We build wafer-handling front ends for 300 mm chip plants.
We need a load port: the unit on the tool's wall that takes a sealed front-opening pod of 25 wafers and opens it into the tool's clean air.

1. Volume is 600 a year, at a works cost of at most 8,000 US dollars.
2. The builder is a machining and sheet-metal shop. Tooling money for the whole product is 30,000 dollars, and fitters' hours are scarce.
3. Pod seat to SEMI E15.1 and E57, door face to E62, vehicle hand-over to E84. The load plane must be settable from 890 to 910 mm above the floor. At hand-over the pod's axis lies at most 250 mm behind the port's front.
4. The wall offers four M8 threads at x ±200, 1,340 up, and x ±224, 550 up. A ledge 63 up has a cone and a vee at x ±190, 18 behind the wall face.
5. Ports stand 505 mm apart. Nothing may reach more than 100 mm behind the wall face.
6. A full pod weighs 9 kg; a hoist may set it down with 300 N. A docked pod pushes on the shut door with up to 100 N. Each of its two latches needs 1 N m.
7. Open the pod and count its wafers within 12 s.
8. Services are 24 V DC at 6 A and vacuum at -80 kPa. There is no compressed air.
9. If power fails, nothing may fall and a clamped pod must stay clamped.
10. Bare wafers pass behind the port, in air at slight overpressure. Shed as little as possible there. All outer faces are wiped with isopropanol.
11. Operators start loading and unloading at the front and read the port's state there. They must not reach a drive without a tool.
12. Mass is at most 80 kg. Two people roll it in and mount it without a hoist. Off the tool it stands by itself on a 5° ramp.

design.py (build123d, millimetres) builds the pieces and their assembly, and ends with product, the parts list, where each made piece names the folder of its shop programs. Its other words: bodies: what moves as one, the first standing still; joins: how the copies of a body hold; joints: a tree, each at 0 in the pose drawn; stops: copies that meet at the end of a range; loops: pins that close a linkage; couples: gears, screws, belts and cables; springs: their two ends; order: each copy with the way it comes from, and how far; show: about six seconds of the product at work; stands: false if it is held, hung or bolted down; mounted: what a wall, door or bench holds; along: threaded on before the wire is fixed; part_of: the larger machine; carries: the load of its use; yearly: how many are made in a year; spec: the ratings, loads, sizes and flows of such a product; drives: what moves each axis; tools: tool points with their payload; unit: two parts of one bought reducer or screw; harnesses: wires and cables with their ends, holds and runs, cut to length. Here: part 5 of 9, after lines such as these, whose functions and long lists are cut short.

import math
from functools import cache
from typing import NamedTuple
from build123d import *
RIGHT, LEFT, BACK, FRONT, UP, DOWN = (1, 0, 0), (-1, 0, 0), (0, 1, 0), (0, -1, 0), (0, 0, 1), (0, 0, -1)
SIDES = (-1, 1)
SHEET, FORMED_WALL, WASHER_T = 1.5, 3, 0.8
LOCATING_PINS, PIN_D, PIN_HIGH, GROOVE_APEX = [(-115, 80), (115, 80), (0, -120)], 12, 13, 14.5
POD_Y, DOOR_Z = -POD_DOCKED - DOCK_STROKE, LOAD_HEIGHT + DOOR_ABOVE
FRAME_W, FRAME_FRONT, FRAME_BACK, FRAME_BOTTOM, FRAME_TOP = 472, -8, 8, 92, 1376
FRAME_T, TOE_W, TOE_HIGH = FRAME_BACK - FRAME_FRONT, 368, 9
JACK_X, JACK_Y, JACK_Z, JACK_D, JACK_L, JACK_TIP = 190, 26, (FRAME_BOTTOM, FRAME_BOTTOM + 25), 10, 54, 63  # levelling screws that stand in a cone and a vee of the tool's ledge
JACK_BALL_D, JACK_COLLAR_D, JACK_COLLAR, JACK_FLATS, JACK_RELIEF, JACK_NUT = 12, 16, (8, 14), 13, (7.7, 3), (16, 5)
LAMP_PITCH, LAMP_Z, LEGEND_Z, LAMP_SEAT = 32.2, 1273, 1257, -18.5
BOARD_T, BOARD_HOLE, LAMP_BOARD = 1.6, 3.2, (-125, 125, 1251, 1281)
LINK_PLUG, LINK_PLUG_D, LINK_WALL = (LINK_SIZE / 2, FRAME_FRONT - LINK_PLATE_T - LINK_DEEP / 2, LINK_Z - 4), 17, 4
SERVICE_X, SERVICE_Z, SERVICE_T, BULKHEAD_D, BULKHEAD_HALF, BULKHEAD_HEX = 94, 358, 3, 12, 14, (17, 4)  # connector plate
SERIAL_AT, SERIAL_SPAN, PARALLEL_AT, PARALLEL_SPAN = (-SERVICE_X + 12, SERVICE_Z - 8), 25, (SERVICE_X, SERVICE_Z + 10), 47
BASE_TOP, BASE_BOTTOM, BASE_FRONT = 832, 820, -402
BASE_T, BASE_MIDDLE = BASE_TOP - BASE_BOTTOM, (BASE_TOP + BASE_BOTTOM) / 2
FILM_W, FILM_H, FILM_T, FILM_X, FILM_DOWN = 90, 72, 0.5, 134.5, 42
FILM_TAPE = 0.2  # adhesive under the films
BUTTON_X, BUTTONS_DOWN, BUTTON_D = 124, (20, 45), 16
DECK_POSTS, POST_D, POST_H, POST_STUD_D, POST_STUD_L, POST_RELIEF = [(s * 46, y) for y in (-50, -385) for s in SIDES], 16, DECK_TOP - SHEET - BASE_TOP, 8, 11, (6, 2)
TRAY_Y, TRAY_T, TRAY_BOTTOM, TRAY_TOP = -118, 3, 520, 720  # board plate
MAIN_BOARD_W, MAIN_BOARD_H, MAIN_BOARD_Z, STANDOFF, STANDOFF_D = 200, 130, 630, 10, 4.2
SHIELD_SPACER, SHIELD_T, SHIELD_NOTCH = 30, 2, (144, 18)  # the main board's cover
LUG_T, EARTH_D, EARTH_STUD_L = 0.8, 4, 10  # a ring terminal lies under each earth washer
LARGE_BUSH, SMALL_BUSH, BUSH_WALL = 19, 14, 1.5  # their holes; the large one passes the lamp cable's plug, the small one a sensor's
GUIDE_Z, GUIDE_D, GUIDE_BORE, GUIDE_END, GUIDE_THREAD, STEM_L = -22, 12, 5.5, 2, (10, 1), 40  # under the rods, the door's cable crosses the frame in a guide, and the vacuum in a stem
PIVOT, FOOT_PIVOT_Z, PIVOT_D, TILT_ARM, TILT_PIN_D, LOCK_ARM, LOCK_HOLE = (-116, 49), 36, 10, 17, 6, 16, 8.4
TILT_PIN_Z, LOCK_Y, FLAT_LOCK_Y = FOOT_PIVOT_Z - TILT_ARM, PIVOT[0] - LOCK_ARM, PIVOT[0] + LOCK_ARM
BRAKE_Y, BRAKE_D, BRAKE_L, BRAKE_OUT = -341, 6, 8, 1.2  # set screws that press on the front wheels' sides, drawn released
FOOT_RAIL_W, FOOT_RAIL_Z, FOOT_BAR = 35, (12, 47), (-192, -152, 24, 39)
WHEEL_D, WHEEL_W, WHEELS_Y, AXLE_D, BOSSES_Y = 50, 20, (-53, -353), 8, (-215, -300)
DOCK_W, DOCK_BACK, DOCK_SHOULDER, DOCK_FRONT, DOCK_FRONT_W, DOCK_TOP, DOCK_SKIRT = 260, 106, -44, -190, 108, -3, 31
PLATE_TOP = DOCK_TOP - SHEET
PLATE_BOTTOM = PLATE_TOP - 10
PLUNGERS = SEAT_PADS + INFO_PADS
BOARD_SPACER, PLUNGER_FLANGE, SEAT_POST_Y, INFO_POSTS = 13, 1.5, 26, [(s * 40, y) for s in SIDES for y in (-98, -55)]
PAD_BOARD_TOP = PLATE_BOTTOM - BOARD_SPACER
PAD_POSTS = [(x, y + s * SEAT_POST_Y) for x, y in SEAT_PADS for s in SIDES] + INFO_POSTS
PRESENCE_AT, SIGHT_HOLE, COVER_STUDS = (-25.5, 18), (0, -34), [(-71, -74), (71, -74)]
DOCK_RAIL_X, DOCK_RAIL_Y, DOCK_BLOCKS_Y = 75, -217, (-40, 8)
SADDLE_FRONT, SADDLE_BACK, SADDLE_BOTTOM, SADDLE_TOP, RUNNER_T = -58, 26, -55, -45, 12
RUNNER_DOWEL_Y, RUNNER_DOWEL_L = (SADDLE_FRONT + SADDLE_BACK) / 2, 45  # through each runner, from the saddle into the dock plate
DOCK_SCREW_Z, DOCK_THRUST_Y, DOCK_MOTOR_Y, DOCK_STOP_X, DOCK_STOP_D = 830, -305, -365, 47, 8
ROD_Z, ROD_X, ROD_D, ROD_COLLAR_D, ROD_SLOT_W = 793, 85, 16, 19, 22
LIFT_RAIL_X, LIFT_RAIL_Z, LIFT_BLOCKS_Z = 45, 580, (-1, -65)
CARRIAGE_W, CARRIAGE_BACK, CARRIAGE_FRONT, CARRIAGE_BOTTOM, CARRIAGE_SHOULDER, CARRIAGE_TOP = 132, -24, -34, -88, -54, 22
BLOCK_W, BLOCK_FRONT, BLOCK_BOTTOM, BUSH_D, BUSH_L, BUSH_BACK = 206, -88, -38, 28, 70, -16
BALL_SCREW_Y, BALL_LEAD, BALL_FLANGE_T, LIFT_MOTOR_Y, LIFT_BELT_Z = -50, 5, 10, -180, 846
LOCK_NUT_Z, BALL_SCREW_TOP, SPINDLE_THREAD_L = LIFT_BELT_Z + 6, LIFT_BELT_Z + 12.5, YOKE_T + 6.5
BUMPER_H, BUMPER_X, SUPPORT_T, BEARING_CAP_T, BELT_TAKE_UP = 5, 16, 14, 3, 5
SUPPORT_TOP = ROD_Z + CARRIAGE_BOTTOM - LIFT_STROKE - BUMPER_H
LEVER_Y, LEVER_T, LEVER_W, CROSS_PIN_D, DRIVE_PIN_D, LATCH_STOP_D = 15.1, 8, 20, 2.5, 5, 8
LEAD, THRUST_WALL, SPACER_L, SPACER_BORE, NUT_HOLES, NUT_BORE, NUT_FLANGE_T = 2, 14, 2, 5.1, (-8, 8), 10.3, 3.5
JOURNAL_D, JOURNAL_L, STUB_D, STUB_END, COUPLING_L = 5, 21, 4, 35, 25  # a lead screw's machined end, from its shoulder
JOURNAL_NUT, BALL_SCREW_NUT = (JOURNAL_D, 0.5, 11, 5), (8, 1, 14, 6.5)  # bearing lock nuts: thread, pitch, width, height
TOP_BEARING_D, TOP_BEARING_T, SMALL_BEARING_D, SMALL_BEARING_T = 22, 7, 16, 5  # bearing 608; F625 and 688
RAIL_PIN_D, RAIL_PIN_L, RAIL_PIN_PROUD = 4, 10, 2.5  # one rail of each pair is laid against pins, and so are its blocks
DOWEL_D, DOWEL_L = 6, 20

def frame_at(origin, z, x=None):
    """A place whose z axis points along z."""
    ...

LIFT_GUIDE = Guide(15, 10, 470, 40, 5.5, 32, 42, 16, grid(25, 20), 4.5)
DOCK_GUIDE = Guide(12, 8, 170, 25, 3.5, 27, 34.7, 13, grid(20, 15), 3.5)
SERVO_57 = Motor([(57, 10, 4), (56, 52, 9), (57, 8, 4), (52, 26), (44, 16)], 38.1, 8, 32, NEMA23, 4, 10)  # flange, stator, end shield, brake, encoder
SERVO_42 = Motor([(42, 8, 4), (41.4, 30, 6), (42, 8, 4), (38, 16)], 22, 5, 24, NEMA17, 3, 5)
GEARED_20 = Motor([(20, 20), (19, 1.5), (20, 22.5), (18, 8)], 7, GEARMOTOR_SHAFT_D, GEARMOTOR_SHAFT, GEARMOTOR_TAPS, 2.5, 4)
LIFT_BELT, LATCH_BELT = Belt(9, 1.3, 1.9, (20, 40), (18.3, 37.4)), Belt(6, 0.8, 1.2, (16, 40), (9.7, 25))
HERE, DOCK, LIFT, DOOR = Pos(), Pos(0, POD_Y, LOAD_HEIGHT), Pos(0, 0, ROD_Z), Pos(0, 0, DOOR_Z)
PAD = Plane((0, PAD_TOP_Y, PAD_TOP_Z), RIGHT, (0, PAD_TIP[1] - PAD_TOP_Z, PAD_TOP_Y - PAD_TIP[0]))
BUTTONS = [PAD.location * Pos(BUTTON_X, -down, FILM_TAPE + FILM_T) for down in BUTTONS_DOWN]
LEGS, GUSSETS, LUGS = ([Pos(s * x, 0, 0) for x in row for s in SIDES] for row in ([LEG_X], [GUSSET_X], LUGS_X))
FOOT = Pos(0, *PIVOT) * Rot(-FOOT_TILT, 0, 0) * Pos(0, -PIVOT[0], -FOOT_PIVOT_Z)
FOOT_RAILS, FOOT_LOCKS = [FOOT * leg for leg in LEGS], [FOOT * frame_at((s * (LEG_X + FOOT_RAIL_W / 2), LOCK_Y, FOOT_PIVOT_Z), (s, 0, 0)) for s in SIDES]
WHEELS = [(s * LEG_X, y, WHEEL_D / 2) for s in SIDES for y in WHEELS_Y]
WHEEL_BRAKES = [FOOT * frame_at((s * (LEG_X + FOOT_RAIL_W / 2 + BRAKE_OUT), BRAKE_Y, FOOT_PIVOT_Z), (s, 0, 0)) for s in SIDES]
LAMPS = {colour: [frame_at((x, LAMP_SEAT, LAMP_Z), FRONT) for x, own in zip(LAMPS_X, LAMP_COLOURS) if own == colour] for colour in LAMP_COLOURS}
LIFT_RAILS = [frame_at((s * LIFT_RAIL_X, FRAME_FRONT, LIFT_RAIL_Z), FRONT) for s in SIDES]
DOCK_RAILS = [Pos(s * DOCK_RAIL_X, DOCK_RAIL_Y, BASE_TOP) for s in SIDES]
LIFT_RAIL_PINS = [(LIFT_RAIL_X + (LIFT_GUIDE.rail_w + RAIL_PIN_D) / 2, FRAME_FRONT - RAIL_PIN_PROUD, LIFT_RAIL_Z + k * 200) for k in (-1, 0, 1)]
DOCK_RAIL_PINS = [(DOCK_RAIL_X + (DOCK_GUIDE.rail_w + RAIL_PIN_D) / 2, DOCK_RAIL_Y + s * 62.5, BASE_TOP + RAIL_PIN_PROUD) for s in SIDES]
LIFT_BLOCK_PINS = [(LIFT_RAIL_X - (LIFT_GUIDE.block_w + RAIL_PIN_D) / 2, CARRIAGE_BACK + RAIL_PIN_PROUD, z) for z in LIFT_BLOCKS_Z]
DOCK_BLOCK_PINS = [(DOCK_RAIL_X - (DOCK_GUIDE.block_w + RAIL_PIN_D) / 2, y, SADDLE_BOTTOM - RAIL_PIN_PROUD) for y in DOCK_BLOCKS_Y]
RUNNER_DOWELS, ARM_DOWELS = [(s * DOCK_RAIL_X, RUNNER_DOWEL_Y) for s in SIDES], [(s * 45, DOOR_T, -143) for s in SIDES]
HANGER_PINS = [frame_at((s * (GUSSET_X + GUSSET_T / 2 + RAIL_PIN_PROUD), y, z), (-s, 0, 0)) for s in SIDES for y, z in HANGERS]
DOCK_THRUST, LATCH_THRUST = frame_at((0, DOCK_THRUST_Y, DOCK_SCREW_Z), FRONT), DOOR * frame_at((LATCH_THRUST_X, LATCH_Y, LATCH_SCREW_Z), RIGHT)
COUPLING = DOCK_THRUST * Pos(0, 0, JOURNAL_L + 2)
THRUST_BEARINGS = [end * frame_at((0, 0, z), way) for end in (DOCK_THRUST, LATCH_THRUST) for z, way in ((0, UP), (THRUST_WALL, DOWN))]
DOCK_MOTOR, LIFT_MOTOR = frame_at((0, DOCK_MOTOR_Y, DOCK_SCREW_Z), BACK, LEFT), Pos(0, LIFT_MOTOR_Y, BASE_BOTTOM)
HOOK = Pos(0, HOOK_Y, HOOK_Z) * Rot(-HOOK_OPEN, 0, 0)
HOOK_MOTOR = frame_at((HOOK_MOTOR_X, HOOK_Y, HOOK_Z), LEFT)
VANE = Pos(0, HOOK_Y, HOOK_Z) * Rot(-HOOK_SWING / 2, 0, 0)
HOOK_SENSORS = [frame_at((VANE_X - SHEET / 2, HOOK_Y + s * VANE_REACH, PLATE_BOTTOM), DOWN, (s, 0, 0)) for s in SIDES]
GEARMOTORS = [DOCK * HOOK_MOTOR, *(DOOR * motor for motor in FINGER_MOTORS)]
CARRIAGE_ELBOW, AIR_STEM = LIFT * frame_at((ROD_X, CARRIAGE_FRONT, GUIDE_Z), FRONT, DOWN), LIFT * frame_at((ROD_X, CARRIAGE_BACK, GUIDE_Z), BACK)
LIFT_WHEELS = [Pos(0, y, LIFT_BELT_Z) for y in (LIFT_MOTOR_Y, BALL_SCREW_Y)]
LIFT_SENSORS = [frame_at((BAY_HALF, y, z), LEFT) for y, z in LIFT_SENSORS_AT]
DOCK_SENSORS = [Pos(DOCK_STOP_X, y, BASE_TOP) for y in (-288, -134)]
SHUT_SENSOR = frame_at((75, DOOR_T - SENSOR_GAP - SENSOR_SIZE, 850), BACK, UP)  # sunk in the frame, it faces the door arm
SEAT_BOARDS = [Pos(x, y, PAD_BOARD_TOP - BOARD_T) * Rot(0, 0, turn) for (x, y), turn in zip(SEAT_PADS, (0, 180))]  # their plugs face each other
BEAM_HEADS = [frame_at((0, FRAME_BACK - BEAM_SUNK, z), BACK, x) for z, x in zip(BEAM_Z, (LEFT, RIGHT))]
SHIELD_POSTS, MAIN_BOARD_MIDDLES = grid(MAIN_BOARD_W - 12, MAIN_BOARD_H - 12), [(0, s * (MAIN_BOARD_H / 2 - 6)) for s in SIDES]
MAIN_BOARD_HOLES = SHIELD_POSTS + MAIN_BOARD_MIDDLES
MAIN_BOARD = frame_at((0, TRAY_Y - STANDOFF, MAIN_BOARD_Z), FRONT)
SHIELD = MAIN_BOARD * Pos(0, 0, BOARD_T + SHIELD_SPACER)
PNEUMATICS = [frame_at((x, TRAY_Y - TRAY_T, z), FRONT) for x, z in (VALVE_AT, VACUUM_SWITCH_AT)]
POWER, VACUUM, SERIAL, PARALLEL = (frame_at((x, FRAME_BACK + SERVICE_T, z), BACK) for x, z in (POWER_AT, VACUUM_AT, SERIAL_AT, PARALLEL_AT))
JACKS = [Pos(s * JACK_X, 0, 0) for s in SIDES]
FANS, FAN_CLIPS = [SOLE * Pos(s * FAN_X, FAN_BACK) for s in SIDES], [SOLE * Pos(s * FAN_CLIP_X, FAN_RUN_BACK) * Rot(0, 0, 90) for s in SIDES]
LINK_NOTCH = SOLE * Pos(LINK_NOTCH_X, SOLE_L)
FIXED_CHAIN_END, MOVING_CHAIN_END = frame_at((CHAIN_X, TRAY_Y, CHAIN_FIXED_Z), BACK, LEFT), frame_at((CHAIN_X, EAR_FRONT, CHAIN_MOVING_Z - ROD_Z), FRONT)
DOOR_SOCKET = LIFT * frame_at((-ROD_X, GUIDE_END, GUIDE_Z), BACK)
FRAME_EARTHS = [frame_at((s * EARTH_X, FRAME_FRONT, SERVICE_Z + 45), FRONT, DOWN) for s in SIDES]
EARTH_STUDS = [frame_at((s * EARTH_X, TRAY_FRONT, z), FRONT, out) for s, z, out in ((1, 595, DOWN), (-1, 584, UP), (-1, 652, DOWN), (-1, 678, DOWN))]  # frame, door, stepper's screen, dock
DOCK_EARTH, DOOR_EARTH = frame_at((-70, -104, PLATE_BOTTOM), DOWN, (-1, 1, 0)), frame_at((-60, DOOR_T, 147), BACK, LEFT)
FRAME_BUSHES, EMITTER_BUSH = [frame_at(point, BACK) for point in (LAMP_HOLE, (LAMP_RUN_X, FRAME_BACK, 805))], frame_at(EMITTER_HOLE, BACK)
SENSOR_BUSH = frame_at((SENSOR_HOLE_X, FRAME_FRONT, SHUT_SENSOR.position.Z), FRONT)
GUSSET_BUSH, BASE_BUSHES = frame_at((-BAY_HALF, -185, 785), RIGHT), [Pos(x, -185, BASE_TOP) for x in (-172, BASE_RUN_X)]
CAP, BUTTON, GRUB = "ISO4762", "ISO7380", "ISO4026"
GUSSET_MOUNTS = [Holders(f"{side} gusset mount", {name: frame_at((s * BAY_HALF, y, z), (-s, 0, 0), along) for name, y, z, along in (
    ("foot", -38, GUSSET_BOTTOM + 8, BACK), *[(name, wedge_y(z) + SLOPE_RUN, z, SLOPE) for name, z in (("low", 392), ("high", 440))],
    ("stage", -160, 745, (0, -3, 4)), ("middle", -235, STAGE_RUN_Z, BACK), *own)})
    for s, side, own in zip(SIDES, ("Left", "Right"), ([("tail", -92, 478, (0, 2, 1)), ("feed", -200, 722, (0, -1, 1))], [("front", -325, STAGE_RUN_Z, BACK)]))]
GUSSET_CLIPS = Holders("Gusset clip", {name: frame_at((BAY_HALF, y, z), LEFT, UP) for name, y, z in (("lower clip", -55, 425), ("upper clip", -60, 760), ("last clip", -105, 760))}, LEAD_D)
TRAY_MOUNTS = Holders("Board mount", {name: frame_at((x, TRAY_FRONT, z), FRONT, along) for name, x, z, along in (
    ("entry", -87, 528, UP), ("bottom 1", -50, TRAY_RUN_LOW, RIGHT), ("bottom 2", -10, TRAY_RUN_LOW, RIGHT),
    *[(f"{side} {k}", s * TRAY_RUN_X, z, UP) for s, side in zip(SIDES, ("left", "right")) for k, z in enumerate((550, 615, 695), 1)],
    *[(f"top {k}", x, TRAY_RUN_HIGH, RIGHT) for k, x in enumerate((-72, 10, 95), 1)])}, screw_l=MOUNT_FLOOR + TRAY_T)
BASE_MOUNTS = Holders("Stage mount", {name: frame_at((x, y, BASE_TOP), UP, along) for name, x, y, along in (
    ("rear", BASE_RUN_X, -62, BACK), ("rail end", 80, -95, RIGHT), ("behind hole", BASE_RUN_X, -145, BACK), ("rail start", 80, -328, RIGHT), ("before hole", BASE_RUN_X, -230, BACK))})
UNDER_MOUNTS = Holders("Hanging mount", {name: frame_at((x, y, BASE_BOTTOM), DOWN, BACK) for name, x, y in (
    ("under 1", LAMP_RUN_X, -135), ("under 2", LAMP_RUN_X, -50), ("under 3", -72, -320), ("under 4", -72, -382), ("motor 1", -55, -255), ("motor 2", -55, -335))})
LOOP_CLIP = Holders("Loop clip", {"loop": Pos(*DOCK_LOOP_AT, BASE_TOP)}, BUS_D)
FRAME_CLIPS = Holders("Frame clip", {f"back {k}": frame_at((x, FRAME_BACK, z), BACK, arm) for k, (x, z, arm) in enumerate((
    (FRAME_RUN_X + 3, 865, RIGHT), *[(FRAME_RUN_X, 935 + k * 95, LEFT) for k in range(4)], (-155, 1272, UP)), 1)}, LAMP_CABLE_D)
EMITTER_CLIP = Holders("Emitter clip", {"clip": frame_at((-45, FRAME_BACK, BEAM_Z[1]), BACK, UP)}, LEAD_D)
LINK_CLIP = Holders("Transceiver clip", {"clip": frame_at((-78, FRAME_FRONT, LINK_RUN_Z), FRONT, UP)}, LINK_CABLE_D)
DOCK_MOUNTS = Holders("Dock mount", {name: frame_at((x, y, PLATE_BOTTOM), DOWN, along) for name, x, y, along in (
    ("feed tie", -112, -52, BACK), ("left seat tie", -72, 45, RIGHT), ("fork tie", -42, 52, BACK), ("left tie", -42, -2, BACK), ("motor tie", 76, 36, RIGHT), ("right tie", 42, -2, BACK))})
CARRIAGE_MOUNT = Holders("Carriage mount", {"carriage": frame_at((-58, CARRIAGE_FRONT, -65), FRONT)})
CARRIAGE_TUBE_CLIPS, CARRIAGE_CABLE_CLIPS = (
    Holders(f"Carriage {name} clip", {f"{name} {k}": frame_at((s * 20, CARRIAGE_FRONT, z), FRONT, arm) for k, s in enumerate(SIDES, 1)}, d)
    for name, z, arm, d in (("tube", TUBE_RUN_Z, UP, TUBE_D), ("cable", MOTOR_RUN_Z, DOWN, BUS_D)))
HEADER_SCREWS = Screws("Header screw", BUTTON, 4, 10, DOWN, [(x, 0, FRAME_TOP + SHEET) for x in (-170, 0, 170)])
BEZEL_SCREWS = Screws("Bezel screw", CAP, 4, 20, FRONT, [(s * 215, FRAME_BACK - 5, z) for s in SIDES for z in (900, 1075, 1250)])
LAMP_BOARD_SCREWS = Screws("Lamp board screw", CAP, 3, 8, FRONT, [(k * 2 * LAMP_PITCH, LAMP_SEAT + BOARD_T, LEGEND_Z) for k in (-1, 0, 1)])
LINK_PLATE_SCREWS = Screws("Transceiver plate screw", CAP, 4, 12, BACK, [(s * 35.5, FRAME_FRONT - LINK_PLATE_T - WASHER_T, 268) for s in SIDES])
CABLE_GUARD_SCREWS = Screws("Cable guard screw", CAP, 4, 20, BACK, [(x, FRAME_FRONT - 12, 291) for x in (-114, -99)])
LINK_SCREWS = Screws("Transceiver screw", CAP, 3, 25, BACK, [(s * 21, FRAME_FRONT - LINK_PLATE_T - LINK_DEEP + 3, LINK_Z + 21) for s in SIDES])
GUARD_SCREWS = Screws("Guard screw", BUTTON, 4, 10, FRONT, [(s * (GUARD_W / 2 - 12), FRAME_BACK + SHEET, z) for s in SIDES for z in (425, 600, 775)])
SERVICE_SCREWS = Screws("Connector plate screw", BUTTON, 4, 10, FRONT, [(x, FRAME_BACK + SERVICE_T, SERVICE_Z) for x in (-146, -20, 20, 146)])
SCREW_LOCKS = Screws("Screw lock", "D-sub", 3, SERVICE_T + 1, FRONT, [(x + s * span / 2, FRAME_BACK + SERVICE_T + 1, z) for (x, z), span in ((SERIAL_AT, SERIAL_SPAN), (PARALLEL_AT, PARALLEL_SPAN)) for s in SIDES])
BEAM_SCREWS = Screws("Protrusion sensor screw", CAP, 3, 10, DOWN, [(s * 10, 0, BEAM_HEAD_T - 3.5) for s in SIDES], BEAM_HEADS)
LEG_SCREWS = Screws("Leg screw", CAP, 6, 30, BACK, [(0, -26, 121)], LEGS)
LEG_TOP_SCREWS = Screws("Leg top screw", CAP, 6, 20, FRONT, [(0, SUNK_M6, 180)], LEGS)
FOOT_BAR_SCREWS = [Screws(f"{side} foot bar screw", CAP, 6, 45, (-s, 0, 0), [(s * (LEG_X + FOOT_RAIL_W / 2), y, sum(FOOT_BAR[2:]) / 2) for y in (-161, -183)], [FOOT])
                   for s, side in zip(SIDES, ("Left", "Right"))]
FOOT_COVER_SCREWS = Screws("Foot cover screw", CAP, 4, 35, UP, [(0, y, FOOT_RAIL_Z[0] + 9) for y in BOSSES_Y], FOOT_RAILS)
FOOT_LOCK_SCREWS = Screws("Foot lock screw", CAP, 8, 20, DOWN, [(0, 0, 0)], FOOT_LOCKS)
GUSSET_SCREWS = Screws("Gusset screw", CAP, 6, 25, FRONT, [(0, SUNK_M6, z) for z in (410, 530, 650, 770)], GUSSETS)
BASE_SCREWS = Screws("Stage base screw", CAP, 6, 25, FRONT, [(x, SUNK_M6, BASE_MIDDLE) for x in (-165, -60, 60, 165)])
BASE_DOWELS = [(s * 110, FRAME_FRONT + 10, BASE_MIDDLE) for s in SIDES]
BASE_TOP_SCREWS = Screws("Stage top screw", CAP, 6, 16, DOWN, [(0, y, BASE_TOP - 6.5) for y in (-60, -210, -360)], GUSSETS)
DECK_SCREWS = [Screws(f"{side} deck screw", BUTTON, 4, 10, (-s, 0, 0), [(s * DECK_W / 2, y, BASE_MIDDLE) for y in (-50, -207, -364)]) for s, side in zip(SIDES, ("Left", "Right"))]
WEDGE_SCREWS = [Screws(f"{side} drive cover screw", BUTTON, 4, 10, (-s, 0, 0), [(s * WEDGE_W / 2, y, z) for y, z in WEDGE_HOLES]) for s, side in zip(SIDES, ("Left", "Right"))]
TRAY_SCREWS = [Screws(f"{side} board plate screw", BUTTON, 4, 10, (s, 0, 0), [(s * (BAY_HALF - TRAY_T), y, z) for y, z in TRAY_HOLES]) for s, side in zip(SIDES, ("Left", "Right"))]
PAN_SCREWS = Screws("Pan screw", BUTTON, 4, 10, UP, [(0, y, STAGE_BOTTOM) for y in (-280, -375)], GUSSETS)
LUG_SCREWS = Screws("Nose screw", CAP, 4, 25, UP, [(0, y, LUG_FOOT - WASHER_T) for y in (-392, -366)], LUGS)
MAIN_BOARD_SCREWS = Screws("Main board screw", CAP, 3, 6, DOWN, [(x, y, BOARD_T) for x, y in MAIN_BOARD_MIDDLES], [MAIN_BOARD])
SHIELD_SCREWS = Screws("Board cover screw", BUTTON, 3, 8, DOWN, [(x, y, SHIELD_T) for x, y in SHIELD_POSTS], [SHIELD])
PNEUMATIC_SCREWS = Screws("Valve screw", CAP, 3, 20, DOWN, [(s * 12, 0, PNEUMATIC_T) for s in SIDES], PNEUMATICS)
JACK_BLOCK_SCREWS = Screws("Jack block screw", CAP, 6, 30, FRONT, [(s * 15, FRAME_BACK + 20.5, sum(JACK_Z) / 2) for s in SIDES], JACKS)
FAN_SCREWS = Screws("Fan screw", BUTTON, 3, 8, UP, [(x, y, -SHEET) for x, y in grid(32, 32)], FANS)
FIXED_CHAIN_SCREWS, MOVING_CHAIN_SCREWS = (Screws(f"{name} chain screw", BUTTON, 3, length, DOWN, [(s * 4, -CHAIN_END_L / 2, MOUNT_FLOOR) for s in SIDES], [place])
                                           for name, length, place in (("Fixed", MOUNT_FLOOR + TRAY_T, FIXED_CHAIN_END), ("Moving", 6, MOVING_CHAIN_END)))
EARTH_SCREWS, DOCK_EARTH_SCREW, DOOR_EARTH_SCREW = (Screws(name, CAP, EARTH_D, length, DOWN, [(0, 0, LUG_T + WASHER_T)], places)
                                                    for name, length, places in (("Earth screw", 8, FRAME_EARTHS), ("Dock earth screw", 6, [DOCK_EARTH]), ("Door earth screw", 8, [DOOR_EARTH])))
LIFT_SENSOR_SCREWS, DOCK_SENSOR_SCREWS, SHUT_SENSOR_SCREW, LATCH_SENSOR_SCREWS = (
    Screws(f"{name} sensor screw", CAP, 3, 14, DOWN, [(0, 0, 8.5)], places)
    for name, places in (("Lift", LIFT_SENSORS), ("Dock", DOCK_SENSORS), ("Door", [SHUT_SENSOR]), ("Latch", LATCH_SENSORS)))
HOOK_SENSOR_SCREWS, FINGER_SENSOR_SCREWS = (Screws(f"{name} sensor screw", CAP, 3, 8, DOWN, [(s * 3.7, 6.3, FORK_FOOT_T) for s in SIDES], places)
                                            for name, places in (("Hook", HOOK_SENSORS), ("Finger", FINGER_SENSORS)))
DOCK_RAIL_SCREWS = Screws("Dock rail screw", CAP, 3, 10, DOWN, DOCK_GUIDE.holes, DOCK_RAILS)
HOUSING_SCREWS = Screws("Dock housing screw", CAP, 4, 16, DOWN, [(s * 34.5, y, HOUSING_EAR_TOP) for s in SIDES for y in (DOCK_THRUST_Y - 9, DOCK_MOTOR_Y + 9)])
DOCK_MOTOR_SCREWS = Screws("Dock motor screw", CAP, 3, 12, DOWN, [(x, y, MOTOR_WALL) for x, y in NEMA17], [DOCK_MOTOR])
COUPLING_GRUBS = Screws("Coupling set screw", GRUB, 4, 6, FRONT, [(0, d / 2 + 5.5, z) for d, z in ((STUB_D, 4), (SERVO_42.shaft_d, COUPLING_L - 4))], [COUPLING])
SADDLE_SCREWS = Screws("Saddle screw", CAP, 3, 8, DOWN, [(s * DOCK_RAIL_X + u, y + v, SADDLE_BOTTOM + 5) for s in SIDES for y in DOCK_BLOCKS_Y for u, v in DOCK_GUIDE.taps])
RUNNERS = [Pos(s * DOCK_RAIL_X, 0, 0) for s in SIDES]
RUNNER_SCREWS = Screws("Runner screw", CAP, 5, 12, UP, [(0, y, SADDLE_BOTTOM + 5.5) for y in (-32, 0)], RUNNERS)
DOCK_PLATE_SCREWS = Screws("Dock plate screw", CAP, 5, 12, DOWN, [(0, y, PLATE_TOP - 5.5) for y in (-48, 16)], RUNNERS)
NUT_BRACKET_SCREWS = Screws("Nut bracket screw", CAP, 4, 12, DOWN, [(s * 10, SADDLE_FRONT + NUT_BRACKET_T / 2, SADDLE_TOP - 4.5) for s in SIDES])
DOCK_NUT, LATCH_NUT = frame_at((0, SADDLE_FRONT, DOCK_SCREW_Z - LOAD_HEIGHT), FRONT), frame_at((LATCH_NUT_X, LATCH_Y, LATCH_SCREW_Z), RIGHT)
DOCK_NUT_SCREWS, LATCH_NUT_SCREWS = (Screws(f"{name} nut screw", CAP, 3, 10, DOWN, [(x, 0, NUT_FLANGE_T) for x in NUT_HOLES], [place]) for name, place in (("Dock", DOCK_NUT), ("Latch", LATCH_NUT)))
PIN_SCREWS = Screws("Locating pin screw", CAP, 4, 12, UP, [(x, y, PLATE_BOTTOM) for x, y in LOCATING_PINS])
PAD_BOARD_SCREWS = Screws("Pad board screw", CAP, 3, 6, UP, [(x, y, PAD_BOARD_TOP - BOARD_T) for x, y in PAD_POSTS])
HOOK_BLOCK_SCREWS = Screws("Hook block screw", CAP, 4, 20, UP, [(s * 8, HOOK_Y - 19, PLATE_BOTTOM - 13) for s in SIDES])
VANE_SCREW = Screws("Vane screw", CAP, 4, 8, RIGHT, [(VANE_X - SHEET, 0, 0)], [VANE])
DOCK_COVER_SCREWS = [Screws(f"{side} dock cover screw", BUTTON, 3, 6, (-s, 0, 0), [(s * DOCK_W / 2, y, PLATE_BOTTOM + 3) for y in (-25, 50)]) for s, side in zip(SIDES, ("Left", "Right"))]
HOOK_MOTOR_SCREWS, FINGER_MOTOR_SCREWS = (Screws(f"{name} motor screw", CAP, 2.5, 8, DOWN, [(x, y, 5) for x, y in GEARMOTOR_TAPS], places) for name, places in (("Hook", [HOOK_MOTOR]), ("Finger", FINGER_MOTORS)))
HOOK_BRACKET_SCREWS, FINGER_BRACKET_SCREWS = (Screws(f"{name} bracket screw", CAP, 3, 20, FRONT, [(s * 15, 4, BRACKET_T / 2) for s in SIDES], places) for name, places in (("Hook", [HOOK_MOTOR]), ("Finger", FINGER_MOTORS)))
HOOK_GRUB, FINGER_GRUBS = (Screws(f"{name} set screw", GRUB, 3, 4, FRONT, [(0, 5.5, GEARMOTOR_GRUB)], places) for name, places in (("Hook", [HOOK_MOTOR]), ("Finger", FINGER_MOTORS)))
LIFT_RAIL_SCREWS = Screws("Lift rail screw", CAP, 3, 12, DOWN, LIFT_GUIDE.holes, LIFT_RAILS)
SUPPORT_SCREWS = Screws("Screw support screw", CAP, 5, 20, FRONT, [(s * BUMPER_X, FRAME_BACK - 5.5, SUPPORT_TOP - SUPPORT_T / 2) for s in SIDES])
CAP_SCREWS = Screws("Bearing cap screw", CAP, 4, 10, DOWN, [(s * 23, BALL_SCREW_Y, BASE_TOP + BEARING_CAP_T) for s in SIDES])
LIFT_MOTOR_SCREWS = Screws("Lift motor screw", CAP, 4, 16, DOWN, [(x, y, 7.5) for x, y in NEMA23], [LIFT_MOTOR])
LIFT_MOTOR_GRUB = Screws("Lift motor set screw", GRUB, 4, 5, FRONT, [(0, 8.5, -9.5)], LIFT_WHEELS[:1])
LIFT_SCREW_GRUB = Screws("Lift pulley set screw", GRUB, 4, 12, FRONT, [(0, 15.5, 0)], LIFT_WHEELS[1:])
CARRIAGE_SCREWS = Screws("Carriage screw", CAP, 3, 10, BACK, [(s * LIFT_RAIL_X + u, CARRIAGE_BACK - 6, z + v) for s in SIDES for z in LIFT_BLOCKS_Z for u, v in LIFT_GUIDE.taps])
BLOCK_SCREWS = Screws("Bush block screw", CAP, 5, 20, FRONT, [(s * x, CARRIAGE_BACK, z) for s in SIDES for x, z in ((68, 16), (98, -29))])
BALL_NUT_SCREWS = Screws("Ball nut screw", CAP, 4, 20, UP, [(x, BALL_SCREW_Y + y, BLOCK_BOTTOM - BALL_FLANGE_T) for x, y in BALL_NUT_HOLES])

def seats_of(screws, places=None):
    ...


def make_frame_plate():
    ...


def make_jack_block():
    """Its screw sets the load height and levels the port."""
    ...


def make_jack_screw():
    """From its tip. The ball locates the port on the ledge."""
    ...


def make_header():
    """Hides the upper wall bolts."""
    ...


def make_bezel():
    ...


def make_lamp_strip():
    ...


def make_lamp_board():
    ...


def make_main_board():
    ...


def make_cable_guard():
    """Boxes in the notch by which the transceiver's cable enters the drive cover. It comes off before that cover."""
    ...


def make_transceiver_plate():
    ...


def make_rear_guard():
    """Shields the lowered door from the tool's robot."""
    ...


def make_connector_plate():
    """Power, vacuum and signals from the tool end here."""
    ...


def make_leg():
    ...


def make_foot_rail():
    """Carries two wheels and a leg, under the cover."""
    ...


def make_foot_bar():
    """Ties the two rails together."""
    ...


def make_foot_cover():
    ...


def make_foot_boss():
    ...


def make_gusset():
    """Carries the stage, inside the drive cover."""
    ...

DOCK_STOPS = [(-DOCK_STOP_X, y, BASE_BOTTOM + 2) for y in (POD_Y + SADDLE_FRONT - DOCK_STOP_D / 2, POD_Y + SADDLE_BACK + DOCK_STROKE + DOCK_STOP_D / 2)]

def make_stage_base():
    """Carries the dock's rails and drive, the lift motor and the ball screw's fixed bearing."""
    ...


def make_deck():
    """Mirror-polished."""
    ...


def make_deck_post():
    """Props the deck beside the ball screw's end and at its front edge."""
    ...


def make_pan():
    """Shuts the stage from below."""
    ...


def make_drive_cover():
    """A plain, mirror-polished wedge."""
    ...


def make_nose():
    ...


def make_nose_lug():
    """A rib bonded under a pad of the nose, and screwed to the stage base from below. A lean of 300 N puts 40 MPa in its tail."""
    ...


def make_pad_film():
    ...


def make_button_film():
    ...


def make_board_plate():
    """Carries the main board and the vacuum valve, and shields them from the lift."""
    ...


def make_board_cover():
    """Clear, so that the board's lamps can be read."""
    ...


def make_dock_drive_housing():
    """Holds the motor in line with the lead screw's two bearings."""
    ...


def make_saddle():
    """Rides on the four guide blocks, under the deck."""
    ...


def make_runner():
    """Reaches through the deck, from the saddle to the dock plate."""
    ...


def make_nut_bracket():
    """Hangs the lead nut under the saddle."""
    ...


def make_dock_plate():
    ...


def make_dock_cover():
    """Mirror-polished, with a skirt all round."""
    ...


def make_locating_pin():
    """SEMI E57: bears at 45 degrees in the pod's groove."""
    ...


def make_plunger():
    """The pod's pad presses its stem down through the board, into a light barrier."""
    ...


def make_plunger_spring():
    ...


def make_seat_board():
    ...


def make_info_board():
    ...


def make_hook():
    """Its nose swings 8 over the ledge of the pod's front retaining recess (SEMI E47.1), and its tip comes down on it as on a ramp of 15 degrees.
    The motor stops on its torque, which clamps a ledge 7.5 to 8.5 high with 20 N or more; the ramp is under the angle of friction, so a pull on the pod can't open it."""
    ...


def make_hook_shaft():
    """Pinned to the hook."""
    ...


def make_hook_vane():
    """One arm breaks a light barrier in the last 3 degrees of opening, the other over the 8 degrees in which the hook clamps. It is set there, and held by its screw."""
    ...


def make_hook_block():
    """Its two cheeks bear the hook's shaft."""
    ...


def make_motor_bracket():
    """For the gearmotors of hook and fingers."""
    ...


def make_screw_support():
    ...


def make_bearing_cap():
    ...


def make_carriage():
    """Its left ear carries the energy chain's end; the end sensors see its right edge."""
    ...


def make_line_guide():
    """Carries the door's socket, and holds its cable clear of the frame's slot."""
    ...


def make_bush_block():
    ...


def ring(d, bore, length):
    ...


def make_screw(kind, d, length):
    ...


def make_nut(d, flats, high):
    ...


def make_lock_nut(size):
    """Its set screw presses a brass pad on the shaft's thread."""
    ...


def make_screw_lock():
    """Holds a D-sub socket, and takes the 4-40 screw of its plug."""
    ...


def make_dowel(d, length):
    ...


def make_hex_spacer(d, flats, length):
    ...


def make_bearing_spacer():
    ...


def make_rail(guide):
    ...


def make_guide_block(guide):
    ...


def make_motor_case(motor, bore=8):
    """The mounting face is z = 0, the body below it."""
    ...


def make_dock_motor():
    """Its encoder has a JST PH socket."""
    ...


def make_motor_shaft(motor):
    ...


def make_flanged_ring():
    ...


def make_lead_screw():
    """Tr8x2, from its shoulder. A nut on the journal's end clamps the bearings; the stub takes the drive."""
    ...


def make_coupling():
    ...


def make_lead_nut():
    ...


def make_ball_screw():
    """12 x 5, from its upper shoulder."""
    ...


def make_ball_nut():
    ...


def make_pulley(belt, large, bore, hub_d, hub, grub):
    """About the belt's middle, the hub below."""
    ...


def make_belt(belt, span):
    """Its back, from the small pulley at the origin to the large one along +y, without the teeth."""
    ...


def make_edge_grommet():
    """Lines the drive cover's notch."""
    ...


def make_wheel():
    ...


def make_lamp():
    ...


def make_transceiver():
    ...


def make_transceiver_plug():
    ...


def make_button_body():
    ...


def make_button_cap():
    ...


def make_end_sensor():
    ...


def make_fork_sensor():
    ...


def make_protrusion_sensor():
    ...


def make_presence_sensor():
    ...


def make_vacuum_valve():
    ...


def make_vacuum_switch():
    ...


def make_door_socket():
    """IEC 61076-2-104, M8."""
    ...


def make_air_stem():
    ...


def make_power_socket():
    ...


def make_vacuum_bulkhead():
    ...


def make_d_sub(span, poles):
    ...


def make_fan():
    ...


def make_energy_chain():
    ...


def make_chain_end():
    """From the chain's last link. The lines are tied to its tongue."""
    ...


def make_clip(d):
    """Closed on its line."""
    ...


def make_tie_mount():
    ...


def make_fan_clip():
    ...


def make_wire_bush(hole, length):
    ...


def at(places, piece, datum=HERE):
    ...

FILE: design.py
def fitted(screws, datum=HERE):
    return at(seats_of(screws), make_screw(screws.kind, screws.d, screws.length), datum)


def mounted(holders, datum=HERE):
    return at(holders.places.values(), make_clip(holders.d) if holders.d else make_tie_mount(), datum)


def under(screws):
    return [seat * Pos(0, 0, -WASHER_T) for seat in seats_of(screws)]


def facing(points, way):
    return [frame_at(point, way) for point in points]


def level(points, z):
    return [Pos(x, y, z) for x, y in points]


if __name__ == "__main__":
    bumpers = [(s * BUMPER_X, (CARRIAGE_FRONT + CARRIAGE_BACK) / 2) for s in SIDES]
    top_bearing, bottom_bearing = Pos(0, BALL_SCREW_Y, BASE_TOP - TOP_BEARING_T), Pos(0, BALL_SCREW_Y, SUPPORT_TOP - SMALL_BEARING_T)
    earth_points, washer = [*FRAME_EARTHS, DOCK * DOCK_EARTH, DOOR * DOOR_EARTH], ring(9, 4.3, WASHER_T)
    assembly = Compound(children=[
        HERE * make_frame_plate(),  # Frame plate-1
        HERE * make_header(),  # Header-1
        *fitted(HEADER_SCREWS),  # Header screw
        HERE * make_bezel(),  # Bezel-1
        *fitted(BEZEL_SCREWS),  # Bezel screw
        HERE * make_lamp_strip(),  # Lamp strip-1
        frame_at((0, LAMP_SEAT + BOARD_T, LAMP_Z), FRONT) * make_lamp_board(),  # Lamp board-1
        *fitted(LAMP_BOARD_SCREWS),  # Lamp board screw
        *at(LAMPS["yellow"], make_lamp()),  # Yellow lamp
        *at(LAMPS["green"], make_lamp()),  # Green lamp
        *at(LAMPS["orange"], make_lamp()),  # Orange lamp
        *at(LAMPS["white"], make_lamp()),  # White lamp
        HERE * make_transceiver_plate(),  # Transceiver plate-1
        *at(under(LINK_PLATE_SCREWS), washer),  # Transceiver washer
        *fitted(LINK_PLATE_SCREWS),  # Transceiver plate screw
        HERE * make_transceiver(),  # Transceiver-1
        frame_at(LINK_PLUG, RIGHT) * make_transceiver_plug(),  # Transceiver plug-1
        *fitted(LINK_SCREWS),  # Transceiver screw
        HERE * make_rear_guard(),  # Rear guard-1
        *fitted(GUARD_SCREWS),  # Guard screw
        HERE * make_connector_plate(),  # Connector plate-1
        *fitted(SERVICE_SCREWS),  # Connector plate screw
        POWER * make_power_socket(),  # Power socket-1
        VACUUM * make_vacuum_bulkhead(),  # Vacuum bulkhead-1
        SERIAL * make_d_sub(SERIAL_SPAN, 9),  # Serial socket-1
        PARALLEL * make_d_sub(PARALLEL_SPAN, 25),  # Interlock socket-1
        *at(seats_of(SCREW_LOCKS), make_screw_lock()),  # Screw lock
        *at([place * frame_at((0, 0, -SERVICE_T), DOWN) for place in (POWER, VACUUM)], make_nut(BULKHEAD_D, *BULKHEAD_HEX)),  # Panel nut
        *at(BEAM_HEADS, make_protrusion_sensor()),  # Protrusion sensor
        *fitted(BEAM_SCREWS),  # Protrusion sensor screw
        SHUT_SENSOR * make_end_sensor(),  # Door sensor-1
        *fitted(SHUT_SENSOR_SCREW),  # Door sensor screw
        *at(JACKS, make_jack_block()),  # Jack block
        *fitted(JACK_BLOCK_SCREWS),  # Jack block screw
        *at([jack * Pos(0, JACK_Y, JACK_TIP) for jack in JACKS], make_jack_screw()),  # Jack screw
        *at([jack * Pos(0, JACK_Y, JACK_Z[0] - JACK_NUT[1]) for jack in JACKS], make_nut(JACK_D, *JACK_NUT)),  # Jack nut
        *at(FRAME_BUSHES, make_wire_bush(LARGE_BUSH, FRAME_T)),  # Wire bush
        EMITTER_BUSH * make_wire_bush(SMALL_BUSH, FRAME_T),  # Emitter bush-1
        SENSOR_BUSH * make_wire_bush(SMALL_BUSH, SHUT_SENSOR.position.Y - FRAME_FRONT),  # Sensor bush-1
        *mounted(FRAME_CLIPS),  # Frame clip
        *fitted(FRAME_CLIPS.screws),  # Frame clip screw
        *mounted(EMITTER_CLIP),  # Emitter clip
        *fitted(EMITTER_CLIP.screws),  # Emitter clip screw
        *mounted(LINK_CLIP),  # Transceiver clip
        *fitted(LINK_CLIP.screws),  # Transceiver clip screw
        HERE * make_cable_guard(),  # Cable guard-1
        *fitted(CABLE_GUARD_SCREWS),  # Cable guard screw

        *at(LEGS, make_leg()),  # Leg
        *fitted(LEG_SCREWS),  # Leg screw
        *fitted(LEG_TOP_SCREWS),  # Leg top screw
        *at(FOOT_RAILS, make_foot_rail()),  # Foot rail
        FOOT * make_foot_bar(),  # Foot bar-1
        *fitted(FOOT_BAR_SCREWS[0]),  # Left foot bar screw
        *fitted(FOOT_BAR_SCREWS[1]),  # Right foot bar screw
        *at([rail * frame_at((-FOOT_RAIL_W / 2, PIVOT[0], FOOT_PIVOT_Z), RIGHT) for rail in FOOT_RAILS], make_dowel(PIVOT_D, FOOT_RAIL_W)),  # Pivot pin
        *at([rail * frame_at((-FOOT_RAIL_W / 2, PIVOT[0], TILT_PIN_Z), RIGHT) for rail in FOOT_RAILS], make_dowel(TILT_PIN_D, FOOT_RAIL_W)),  # Tilt pin
        *fitted(FOOT_LOCK_SCREWS),  # Foot lock screw
        *at(facing(WHEELS, RIGHT), make_wheel(), FOOT),  # Wheel
        *at(facing([(x - FOOT_RAIL_W / 2, y, z) for x, y, z in WHEELS], RIGHT), make_dowel(AXLE_D, FOOT_RAIL_W), FOOT),  # Axle
        *at(WHEEL_BRAKES, make_screw(GRUB, BRAKE_D, BRAKE_L)),  # Wheel brake
        FOOT * make_foot_cover(),  # Foot cover-1
        *at([rail * Pos(0, y, FOOT_RAIL_Z[1]) for rail in FOOT_RAILS for y in BOSSES_Y], make_foot_boss()),  # Foot boss
        *fitted(FOOT_COVER_SCREWS),  # Foot cover screw

        *at(GUSSETS, make_gusset()),  # Gusset
        *fitted(GUSSET_SCREWS),  # Gusset screw
        *at(HANGER_PINS, make_dowel(RAIL_PIN_D, RAIL_PIN_L)),  # Hanger pin
        HERE * make_stage_base(),  # Stage base-1
        *at(facing(BASE_DOWELS, FRONT), make_dowel(DOWEL_D, DOWEL_L)),  # Stage dowel
        *fitted(BASE_SCREWS),  # Stage base screw
        *fitted(BASE_TOP_SCREWS),  # Stage top screw
        *at(level(DECK_POSTS, BASE_TOP), make_deck_post()),  # Deck post
        HERE * make_deck(),  # Deck-1
        *fitted(DECK_SCREWS[0]),  # Left deck screw
        *fitted(DECK_SCREWS[1]),  # Right deck screw
        HERE * make_pan(),  # Pan-1
        *fitted(PAN_SCREWS),  # Pan screw
        HERE * make_drive_cover(),  # Drive cover-1
        *fitted(WEDGE_SCREWS[0]),  # Left drive cover screw
        *fitted(WEDGE_SCREWS[1]),  # Right drive cover screw
        HERE * make_nose(),  # Nose-1
        *at(LUGS, make_nose_lug()),  # Nose lug
        *at(under(LUG_SCREWS), washer),  # Nose washer
        *fitted(LUG_SCREWS),  # Nose screw
        PAD.location * Pos(-FILM_X, -FILM_DOWN, FILM_TAPE) * make_pad_film(),  # Pad film-1
        PAD.location * Pos(FILM_X, -FILM_DOWN, FILM_TAPE) * make_button_film(),  # Button film-1
        *at(BUTTONS, make_button_body()),  # Button body
        *at(BUTTONS, make_button_cap()),  # Button cap
        *at([button * Pos(0, 0, -FILM_T - FILM_TAPE - FORMED_WALL - 3) for button in BUTTONS], make_nut(BUTTON_D, 19, 3)),  # Button nut
        HERE * make_board_plate(),  # Board plate-1
        *fitted(TRAY_SCREWS[0]),  # Left board plate screw
        *fitted(TRAY_SCREWS[1]),  # Right board plate screw
        *at(level(MAIN_BOARD_HOLES, -STANDOFF), ring(STANDOFF_D, MAIN_BOARD_SCREWS.d, STANDOFF), MAIN_BOARD),  # Standoff
        MAIN_BOARD * make_main_board(),  # Main board-1
        *fitted(MAIN_BOARD_SCREWS),  # Main board screw
        *at(level(SHIELD_POSTS, BOARD_T), make_hex_spacer(3, 5.5, SHIELD_SPACER), MAIN_BOARD),  # Cover spacer
        SHIELD * make_board_cover(),  # Board cover-1
        *fitted(SHIELD_SCREWS),  # Board cover screw
        PNEUMATICS[0] * make_vacuum_valve(),  # Vacuum valve-1
        PNEUMATICS[1] * make_vacuum_switch(),  # Vacuum switch-1
        *fitted(PNEUMATIC_SCREWS),  # Valve screw
        *at(FANS, make_fan()),  # Fan
        *fitted(FAN_SCREWS),  # Fan screw
        *at(FAN_CLIPS, make_fan_clip()),  # Fan clip
        LINK_NOTCH * make_edge_grommet(),  # Cover grommet-1
        *at([GUSSET_BUSH, *BASE_BUSHES], make_wire_bush(LARGE_BUSH, BASE_T)),  # Stage bush
        *mounted(GUSSET_MOUNTS[0]),  # Left gusset mount
        *fitted(GUSSET_MOUNTS[0].screws),  # Left gusset mount screw
        *mounted(GUSSET_MOUNTS[1]),  # Right gusset mount
        *fitted(GUSSET_MOUNTS[1].screws),  # Right gusset mount screw
        *mounted(GUSSET_CLIPS),  # Gusset clip
        *fitted(GUSSET_CLIPS.screws),  # Gusset clip screw
        *mounted(TRAY_MOUNTS),  # Board mount
        *fitted(TRAY_MOUNTS.screws),  # Board mount screw
        *mounted(BASE_MOUNTS),  # Stage mount
        *fitted(BASE_MOUNTS.screws),  # Stage mount screw
        *mounted(UNDER_MOUNTS),  # Hanging mount

        *fitted(UNDER_MOUNTS.screws),  # Hanging mount screw
        *mounted(LOOP_CLIP),  # Loop clip
        *fitted(LOOP_CLIP.screws),  # Loop clip screw
        HERE * make_energy_chain(),  # Energy chain-1
        *at([FIXED_CHAIN_END, LIFT * MOVING_CHAIN_END], make_chain_end()),  # Chain end
        *fitted(FIXED_CHAIN_SCREWS),  # Fixed chain screw
        *fitted(MOVING_CHAIN_SCREWS, LIFT),  # Moving chain screw
        *at([point * Pos(0, 0, LUG_T) for point in earth_points], washer),  # Earth washer
        *fitted(EARTH_SCREWS),  # Earth screw
        *at([stud * Pos(0, 0, -TRAY_T) for stud in EARTH_STUDS], ring(EARTH_D, 0, EARTH_STUD_L)),  # Earth stud
        *at([stud * Pos(0, 0, LUG_T) for stud in EARTH_STUDS], washer),  # Stud washer
        *at([stud * Pos(0, 0, LUG_T + WASHER_T) for stud in EARTH_STUDS], make_nut(EARTH_D, 7, 3.2)),  # Earth nut

        *at(facing(DOCK_RAIL_PINS, DOWN), make_dowel(RAIL_PIN_D, RAIL_PIN_L)),  # Dock rail pin
        *at(DOCK_RAILS, make_rail(DOCK_GUIDE)),  # Dock rail
        *fitted(DOCK_RAIL_SCREWS),  # Dock rail screw
        *at(level([(s * DOCK_RAIL_X, POD_Y + y) for s in SIDES for y in DOCK_BLOCKS_Y], BASE_TOP), make_guide_block(DOCK_GUIDE)),  # Dock block
        *at(facing(DOCK_STOPS, UP), make_dowel(DOCK_STOP_D, 30)),  # Dock stop
        *at(DOCK_SENSORS, make_end_sensor()),  # Dock sensor
        *fitted(DOCK_SENSOR_SCREWS),  # Dock sensor screw
        HERE * make_dock_drive_housing(),  # Dock drive housing-1
        *fitted(HOUSING_SCREWS),  # Dock housing screw
        DOCK_MOTOR * make_dock_motor(),  # Dock motor-1
        DOCK_MOTOR * make_motor_shaft(SERVO_42),  # Dock motor shaft-1
        *fitted(DOCK_MOTOR_SCREWS),  # Dock motor screw
        COUPLING * make_coupling(),  # Coupling-1
        *fitted(COUPLING_GRUBS),  # Coupling set screw
        *at([DOCK_THRUST, LATCH_THRUST], make_lead_screw()),  # Lead screw
        *at([DOCK * DOCK_NUT, DOOR * LATCH_NUT], make_lead_nut()),  # Lead nut
        *at(THRUST_BEARINGS, make_flanged_ring()),  # Thrust bearing outer
        *at(THRUST_BEARINGS, ring(8.5, JOURNAL_D, SMALL_BEARING_T)),  # Thrust bearing inner
        *at([end * Pos(0, 0, THRUST_WALL) for end in (DOCK_THRUST, LATCH_THRUST)], make_bearing_spacer()),  # Bearing spacer
        *at([end * Pos(0, 0, THRUST_WALL + SPACER_L) for end in (DOCK_THRUST, LATCH_THRUST)], make_lock_nut(JOURNAL_NUT)),  # Bearing nut
        *fitted(DOCK_NUT_SCREWS, DOCK),  # Dock nut screw
        DOCK * make_nut_bracket(),  # Nut bracket-1
        *fitted(NUT_BRACKET_SCREWS, DOCK),  # Nut bracket screw
        DOCK * make_saddle(),  # Saddle-1
        *at(facing(DOCK_BLOCK_PINS, UP), make_dowel(RAIL_PIN_D, RAIL_PIN_L), DOCK),  # Dock block pin
        *fitted(SADDLE_SCREWS, DOCK),  # Saddle screw
        *at(RUNNERS, make_runner(), DOCK),  # Runner
        *at(level(RUNNER_DOWELS, SADDLE_BOTTOM + 3), make_dowel(DOWEL_D, RUNNER_DOWEL_L), DOCK),  # Runner dowel
        *fitted(RUNNER_SCREWS, DOCK),  # Runner screw
        DOCK * make_dock_plate(),  # Dock plate-1
        *fitted(DOCK_PLATE_SCREWS, DOCK),  # Dock plate screw
        DOCK * make_dock_cover(),  # Dock cover-1
        *at(facing([(x, y, DOCK_TOP) for x, y in COVER_STUDS], DOWN), ring(3, 0, 10), DOCK),  # Cover stud
        *fitted(DOCK_COVER_SCREWS[0], DOCK),  # Left dock cover screw
        *fitted(DOCK_COVER_SCREWS[1], DOCK),  # Right dock cover screw
        *at(level(LOCATING_PINS, 0), make_locating_pin(), DOCK),  # Locating pin
        *fitted(PIN_SCREWS, DOCK),  # Locating pin screw
        *at(level(PLUNGERS, 0), make_plunger(), DOCK),  # Plunger
        *at(level(PLUNGERS, PAD_BOARD_TOP), make_plunger_spring(), DOCK),  # Plunger spring
        *at(facing([(x, y, PLATE_BOTTOM) for x, y in PAD_POSTS], DOWN), make_hex_spacer(3, 5.5, BOARD_SPACER), DOCK),  # Board spacer
        *at(SEAT_BOARDS, make_seat_board(), DOCK),  # Seat board
        DOCK * Pos(0, 0, PAD_BOARD_TOP - BOARD_T) * make_info_board(),  # Info board-1
        *fitted(PAD_BOARD_SCREWS, DOCK),  # Pad board screw
        DOCK * Pos(*PRESENCE_AT, PLATE_TOP) * make_presence_sensor(),  # Presence sensor-1
        DOCK * HOOK * make_hook(),  # Hook-1
        DOCK * HOOK_MOTOR * make_hook_shaft(),  # Hook shaft-1
        DOCK * HOOK * frame_at((0, -8, 0), BACK) * make_dowel(CROSS_PIN_D, 16),  # Hook pin-1
        DOCK * make_hook_block(),  # Hook block-1
        *fitted(HOOK_BLOCK_SCREWS, DOCK),  # Hook block screw
        DOCK * VANE * make_hook_vane(),  # Hook vane-1
        *fitted(VANE_SCREW, DOCK),  # Vane screw
        *at(HOOK_SENSORS, make_fork_sensor(), DOCK),  # Hook sensor
        *fitted(HOOK_SENSOR_SCREWS, DOCK),  # Hook sensor screw
        *at(GEARMOTORS, make_motor_bracket()),  # Motor bracket
        *at(GEARMOTORS, make_motor_case(GEARED_20)),  # Gearmotor
        *at(GEARMOTORS, make_motor_shaft(GEARED_20)),  # Gearmotor shaft
        *fitted(HOOK_MOTOR_SCREWS, DOCK),  # Hook motor screw
        *fitted(HOOK_BRACKET_SCREWS, DOCK),  # Hook bracket screw
        *fitted(HOOK_GRUB, DOCK),  # Hook set screw
        *mounted(DOCK_MOUNTS, DOCK),  # Dock mount
        *fitted(DOCK_MOUNTS.screws, DOCK),  # Dock mount screw
        *fitted(DOCK_EARTH_SCREW, DOCK),  # Dock earth screw

        *at(facing(LIFT_RAIL_PINS, BACK), make_dowel(RAIL_PIN_D, RAIL_PIN_L)),  # Lift rail pin
        *at(LIFT_RAILS, make_rail(LIFT_GUIDE)),  # Lift rail
        *fitted(LIFT_RAIL_SCREWS),  # Lift rail screw
        *at(facing([(s * LIFT_RAIL_X, FRAME_FRONT, z) for s in SIDES for z in LIFT_BLOCKS_Z], FRONT), make_guide_block(LIFT_GUIDE), LIFT),  # Lift block
        HERE * make_screw_support(),  # Screw support-1
        *fitted(SUPPORT_SCREWS),  # Screw support screw
        *at(level(bumpers, SUPPORT_TOP) + level(bumpers, BASE_BOTTOM - BUMPER_H), ring(10, 0, BUMPER_H)),  # Bumper
        *at(LIFT_SENSORS, make_end_sensor()),  # Lift sensor
        *fitted(LIFT_SENSOR_SCREWS),  # Lift sensor screw
        bottom_bearing * ring(SMALL_BEARING_D, 10.9, SMALL_BEARING_T),  # Bottom bearing outer-1
        bottom_bearing * ring(10.6, 8, SMALL_BEARING_T),  # Bottom bearing inner-1
        top_bearing * ring(TOP_BEARING_D, 12.9, TOP_BEARING_T),  # Top bearing outer-1
        top_bearing * ring(12.5, 8, TOP_BEARING_T),  # Top bearing inner-1
        HERE * make_bearing_cap(),  # Bearing cap-1
        *fitted(CAP_SCREWS),  # Bearing cap screw
        top_bearing * make_ball_screw(),  # Ball screw-1
        LIFT * Pos(0, BALL_SCREW_Y, BLOCK_BOTTOM) * make_ball_nut(),  # Ball nut-1
        *fitted(BALL_NUT_SCREWS, LIFT),  # Ball nut screw
        LIFT_MOTOR * make_motor_case(SERVO_57),  # Lift motor-1
        LIFT_MOTOR * make_motor_shaft(SERVO_57),  # Lift motor shaft-1
        *fitted(LIFT_MOTOR_SCREWS),  # Lift motor screw
        LIFT_WHEELS[0] * make_pulley(LIFT_BELT, False, SERVO_57.shaft_d, 18, 13, LIFT_MOTOR_GRUB),  # Lift motor pulley-1
        LIFT_WHEELS[1] * make_pulley(LIFT_BELT, True, 8, 12, LIFT_BELT_Z - BASE_TOP, LIFT_SCREW_GRUB),  # Lift pulley-1
        *fitted(LIFT_MOTOR_GRUB),  # Lift motor set screw
        *fitted(LIFT_SCREW_GRUB),  # Lift pulley set screw
        Pos(0, BALL_SCREW_Y, LOCK_NUT_Z) * make_lock_nut(BALL_SCREW_NUT),  # Lock nut-1
        LIFT_WHEELS[0] * make_belt(LIFT_BELT, BALL_SCREW_Y - LIFT_MOTOR_Y),  # Lift belt-1
        LIFT * make_carriage(),  # Carriage-1
        *at(facing(LIFT_BLOCK_PINS, FRONT), make_dowel(RAIL_PIN_D, RAIL_PIN_L), LIFT),  # Lift block pin
        *fitted(CARRIAGE_SCREWS, LIFT),  # Carriage screw
        LIFT * Pos(-ROD_X, 0, GUIDE_Z) * make_line_guide(),  # Line guide-1
        AIR_STEM * make_air_stem(),  # Air stem-1
        DOOR_SOCKET * make_door_socket(),  # Door socket-1
        *mounted(CARRIAGE_MOUNT, LIFT),  # Carriage mount
        *fitted(CARRIAGE_MOUNT.screws, LIFT),  # Carriage mount screw
        *mounted(CARRIAGE_TUBE_CLIPS, LIFT),  # Carriage tube clip
        *fitted(CARRIAGE_TUBE_CLIPS.screws, LIFT),  # Carriage tube clip screw
        *mounted(CARRIAGE_CABLE_CLIPS, LIFT),  # Carriage cable clip
        *fitted(CARRIAGE_CABLE_CLIPS.screws, LIFT),  # Carriage cable clip screw
        LIFT * make_bush_block(),  # Bush block-1
        *fitted(BLOCK_SCREWS, LIFT),  # Bush block screw
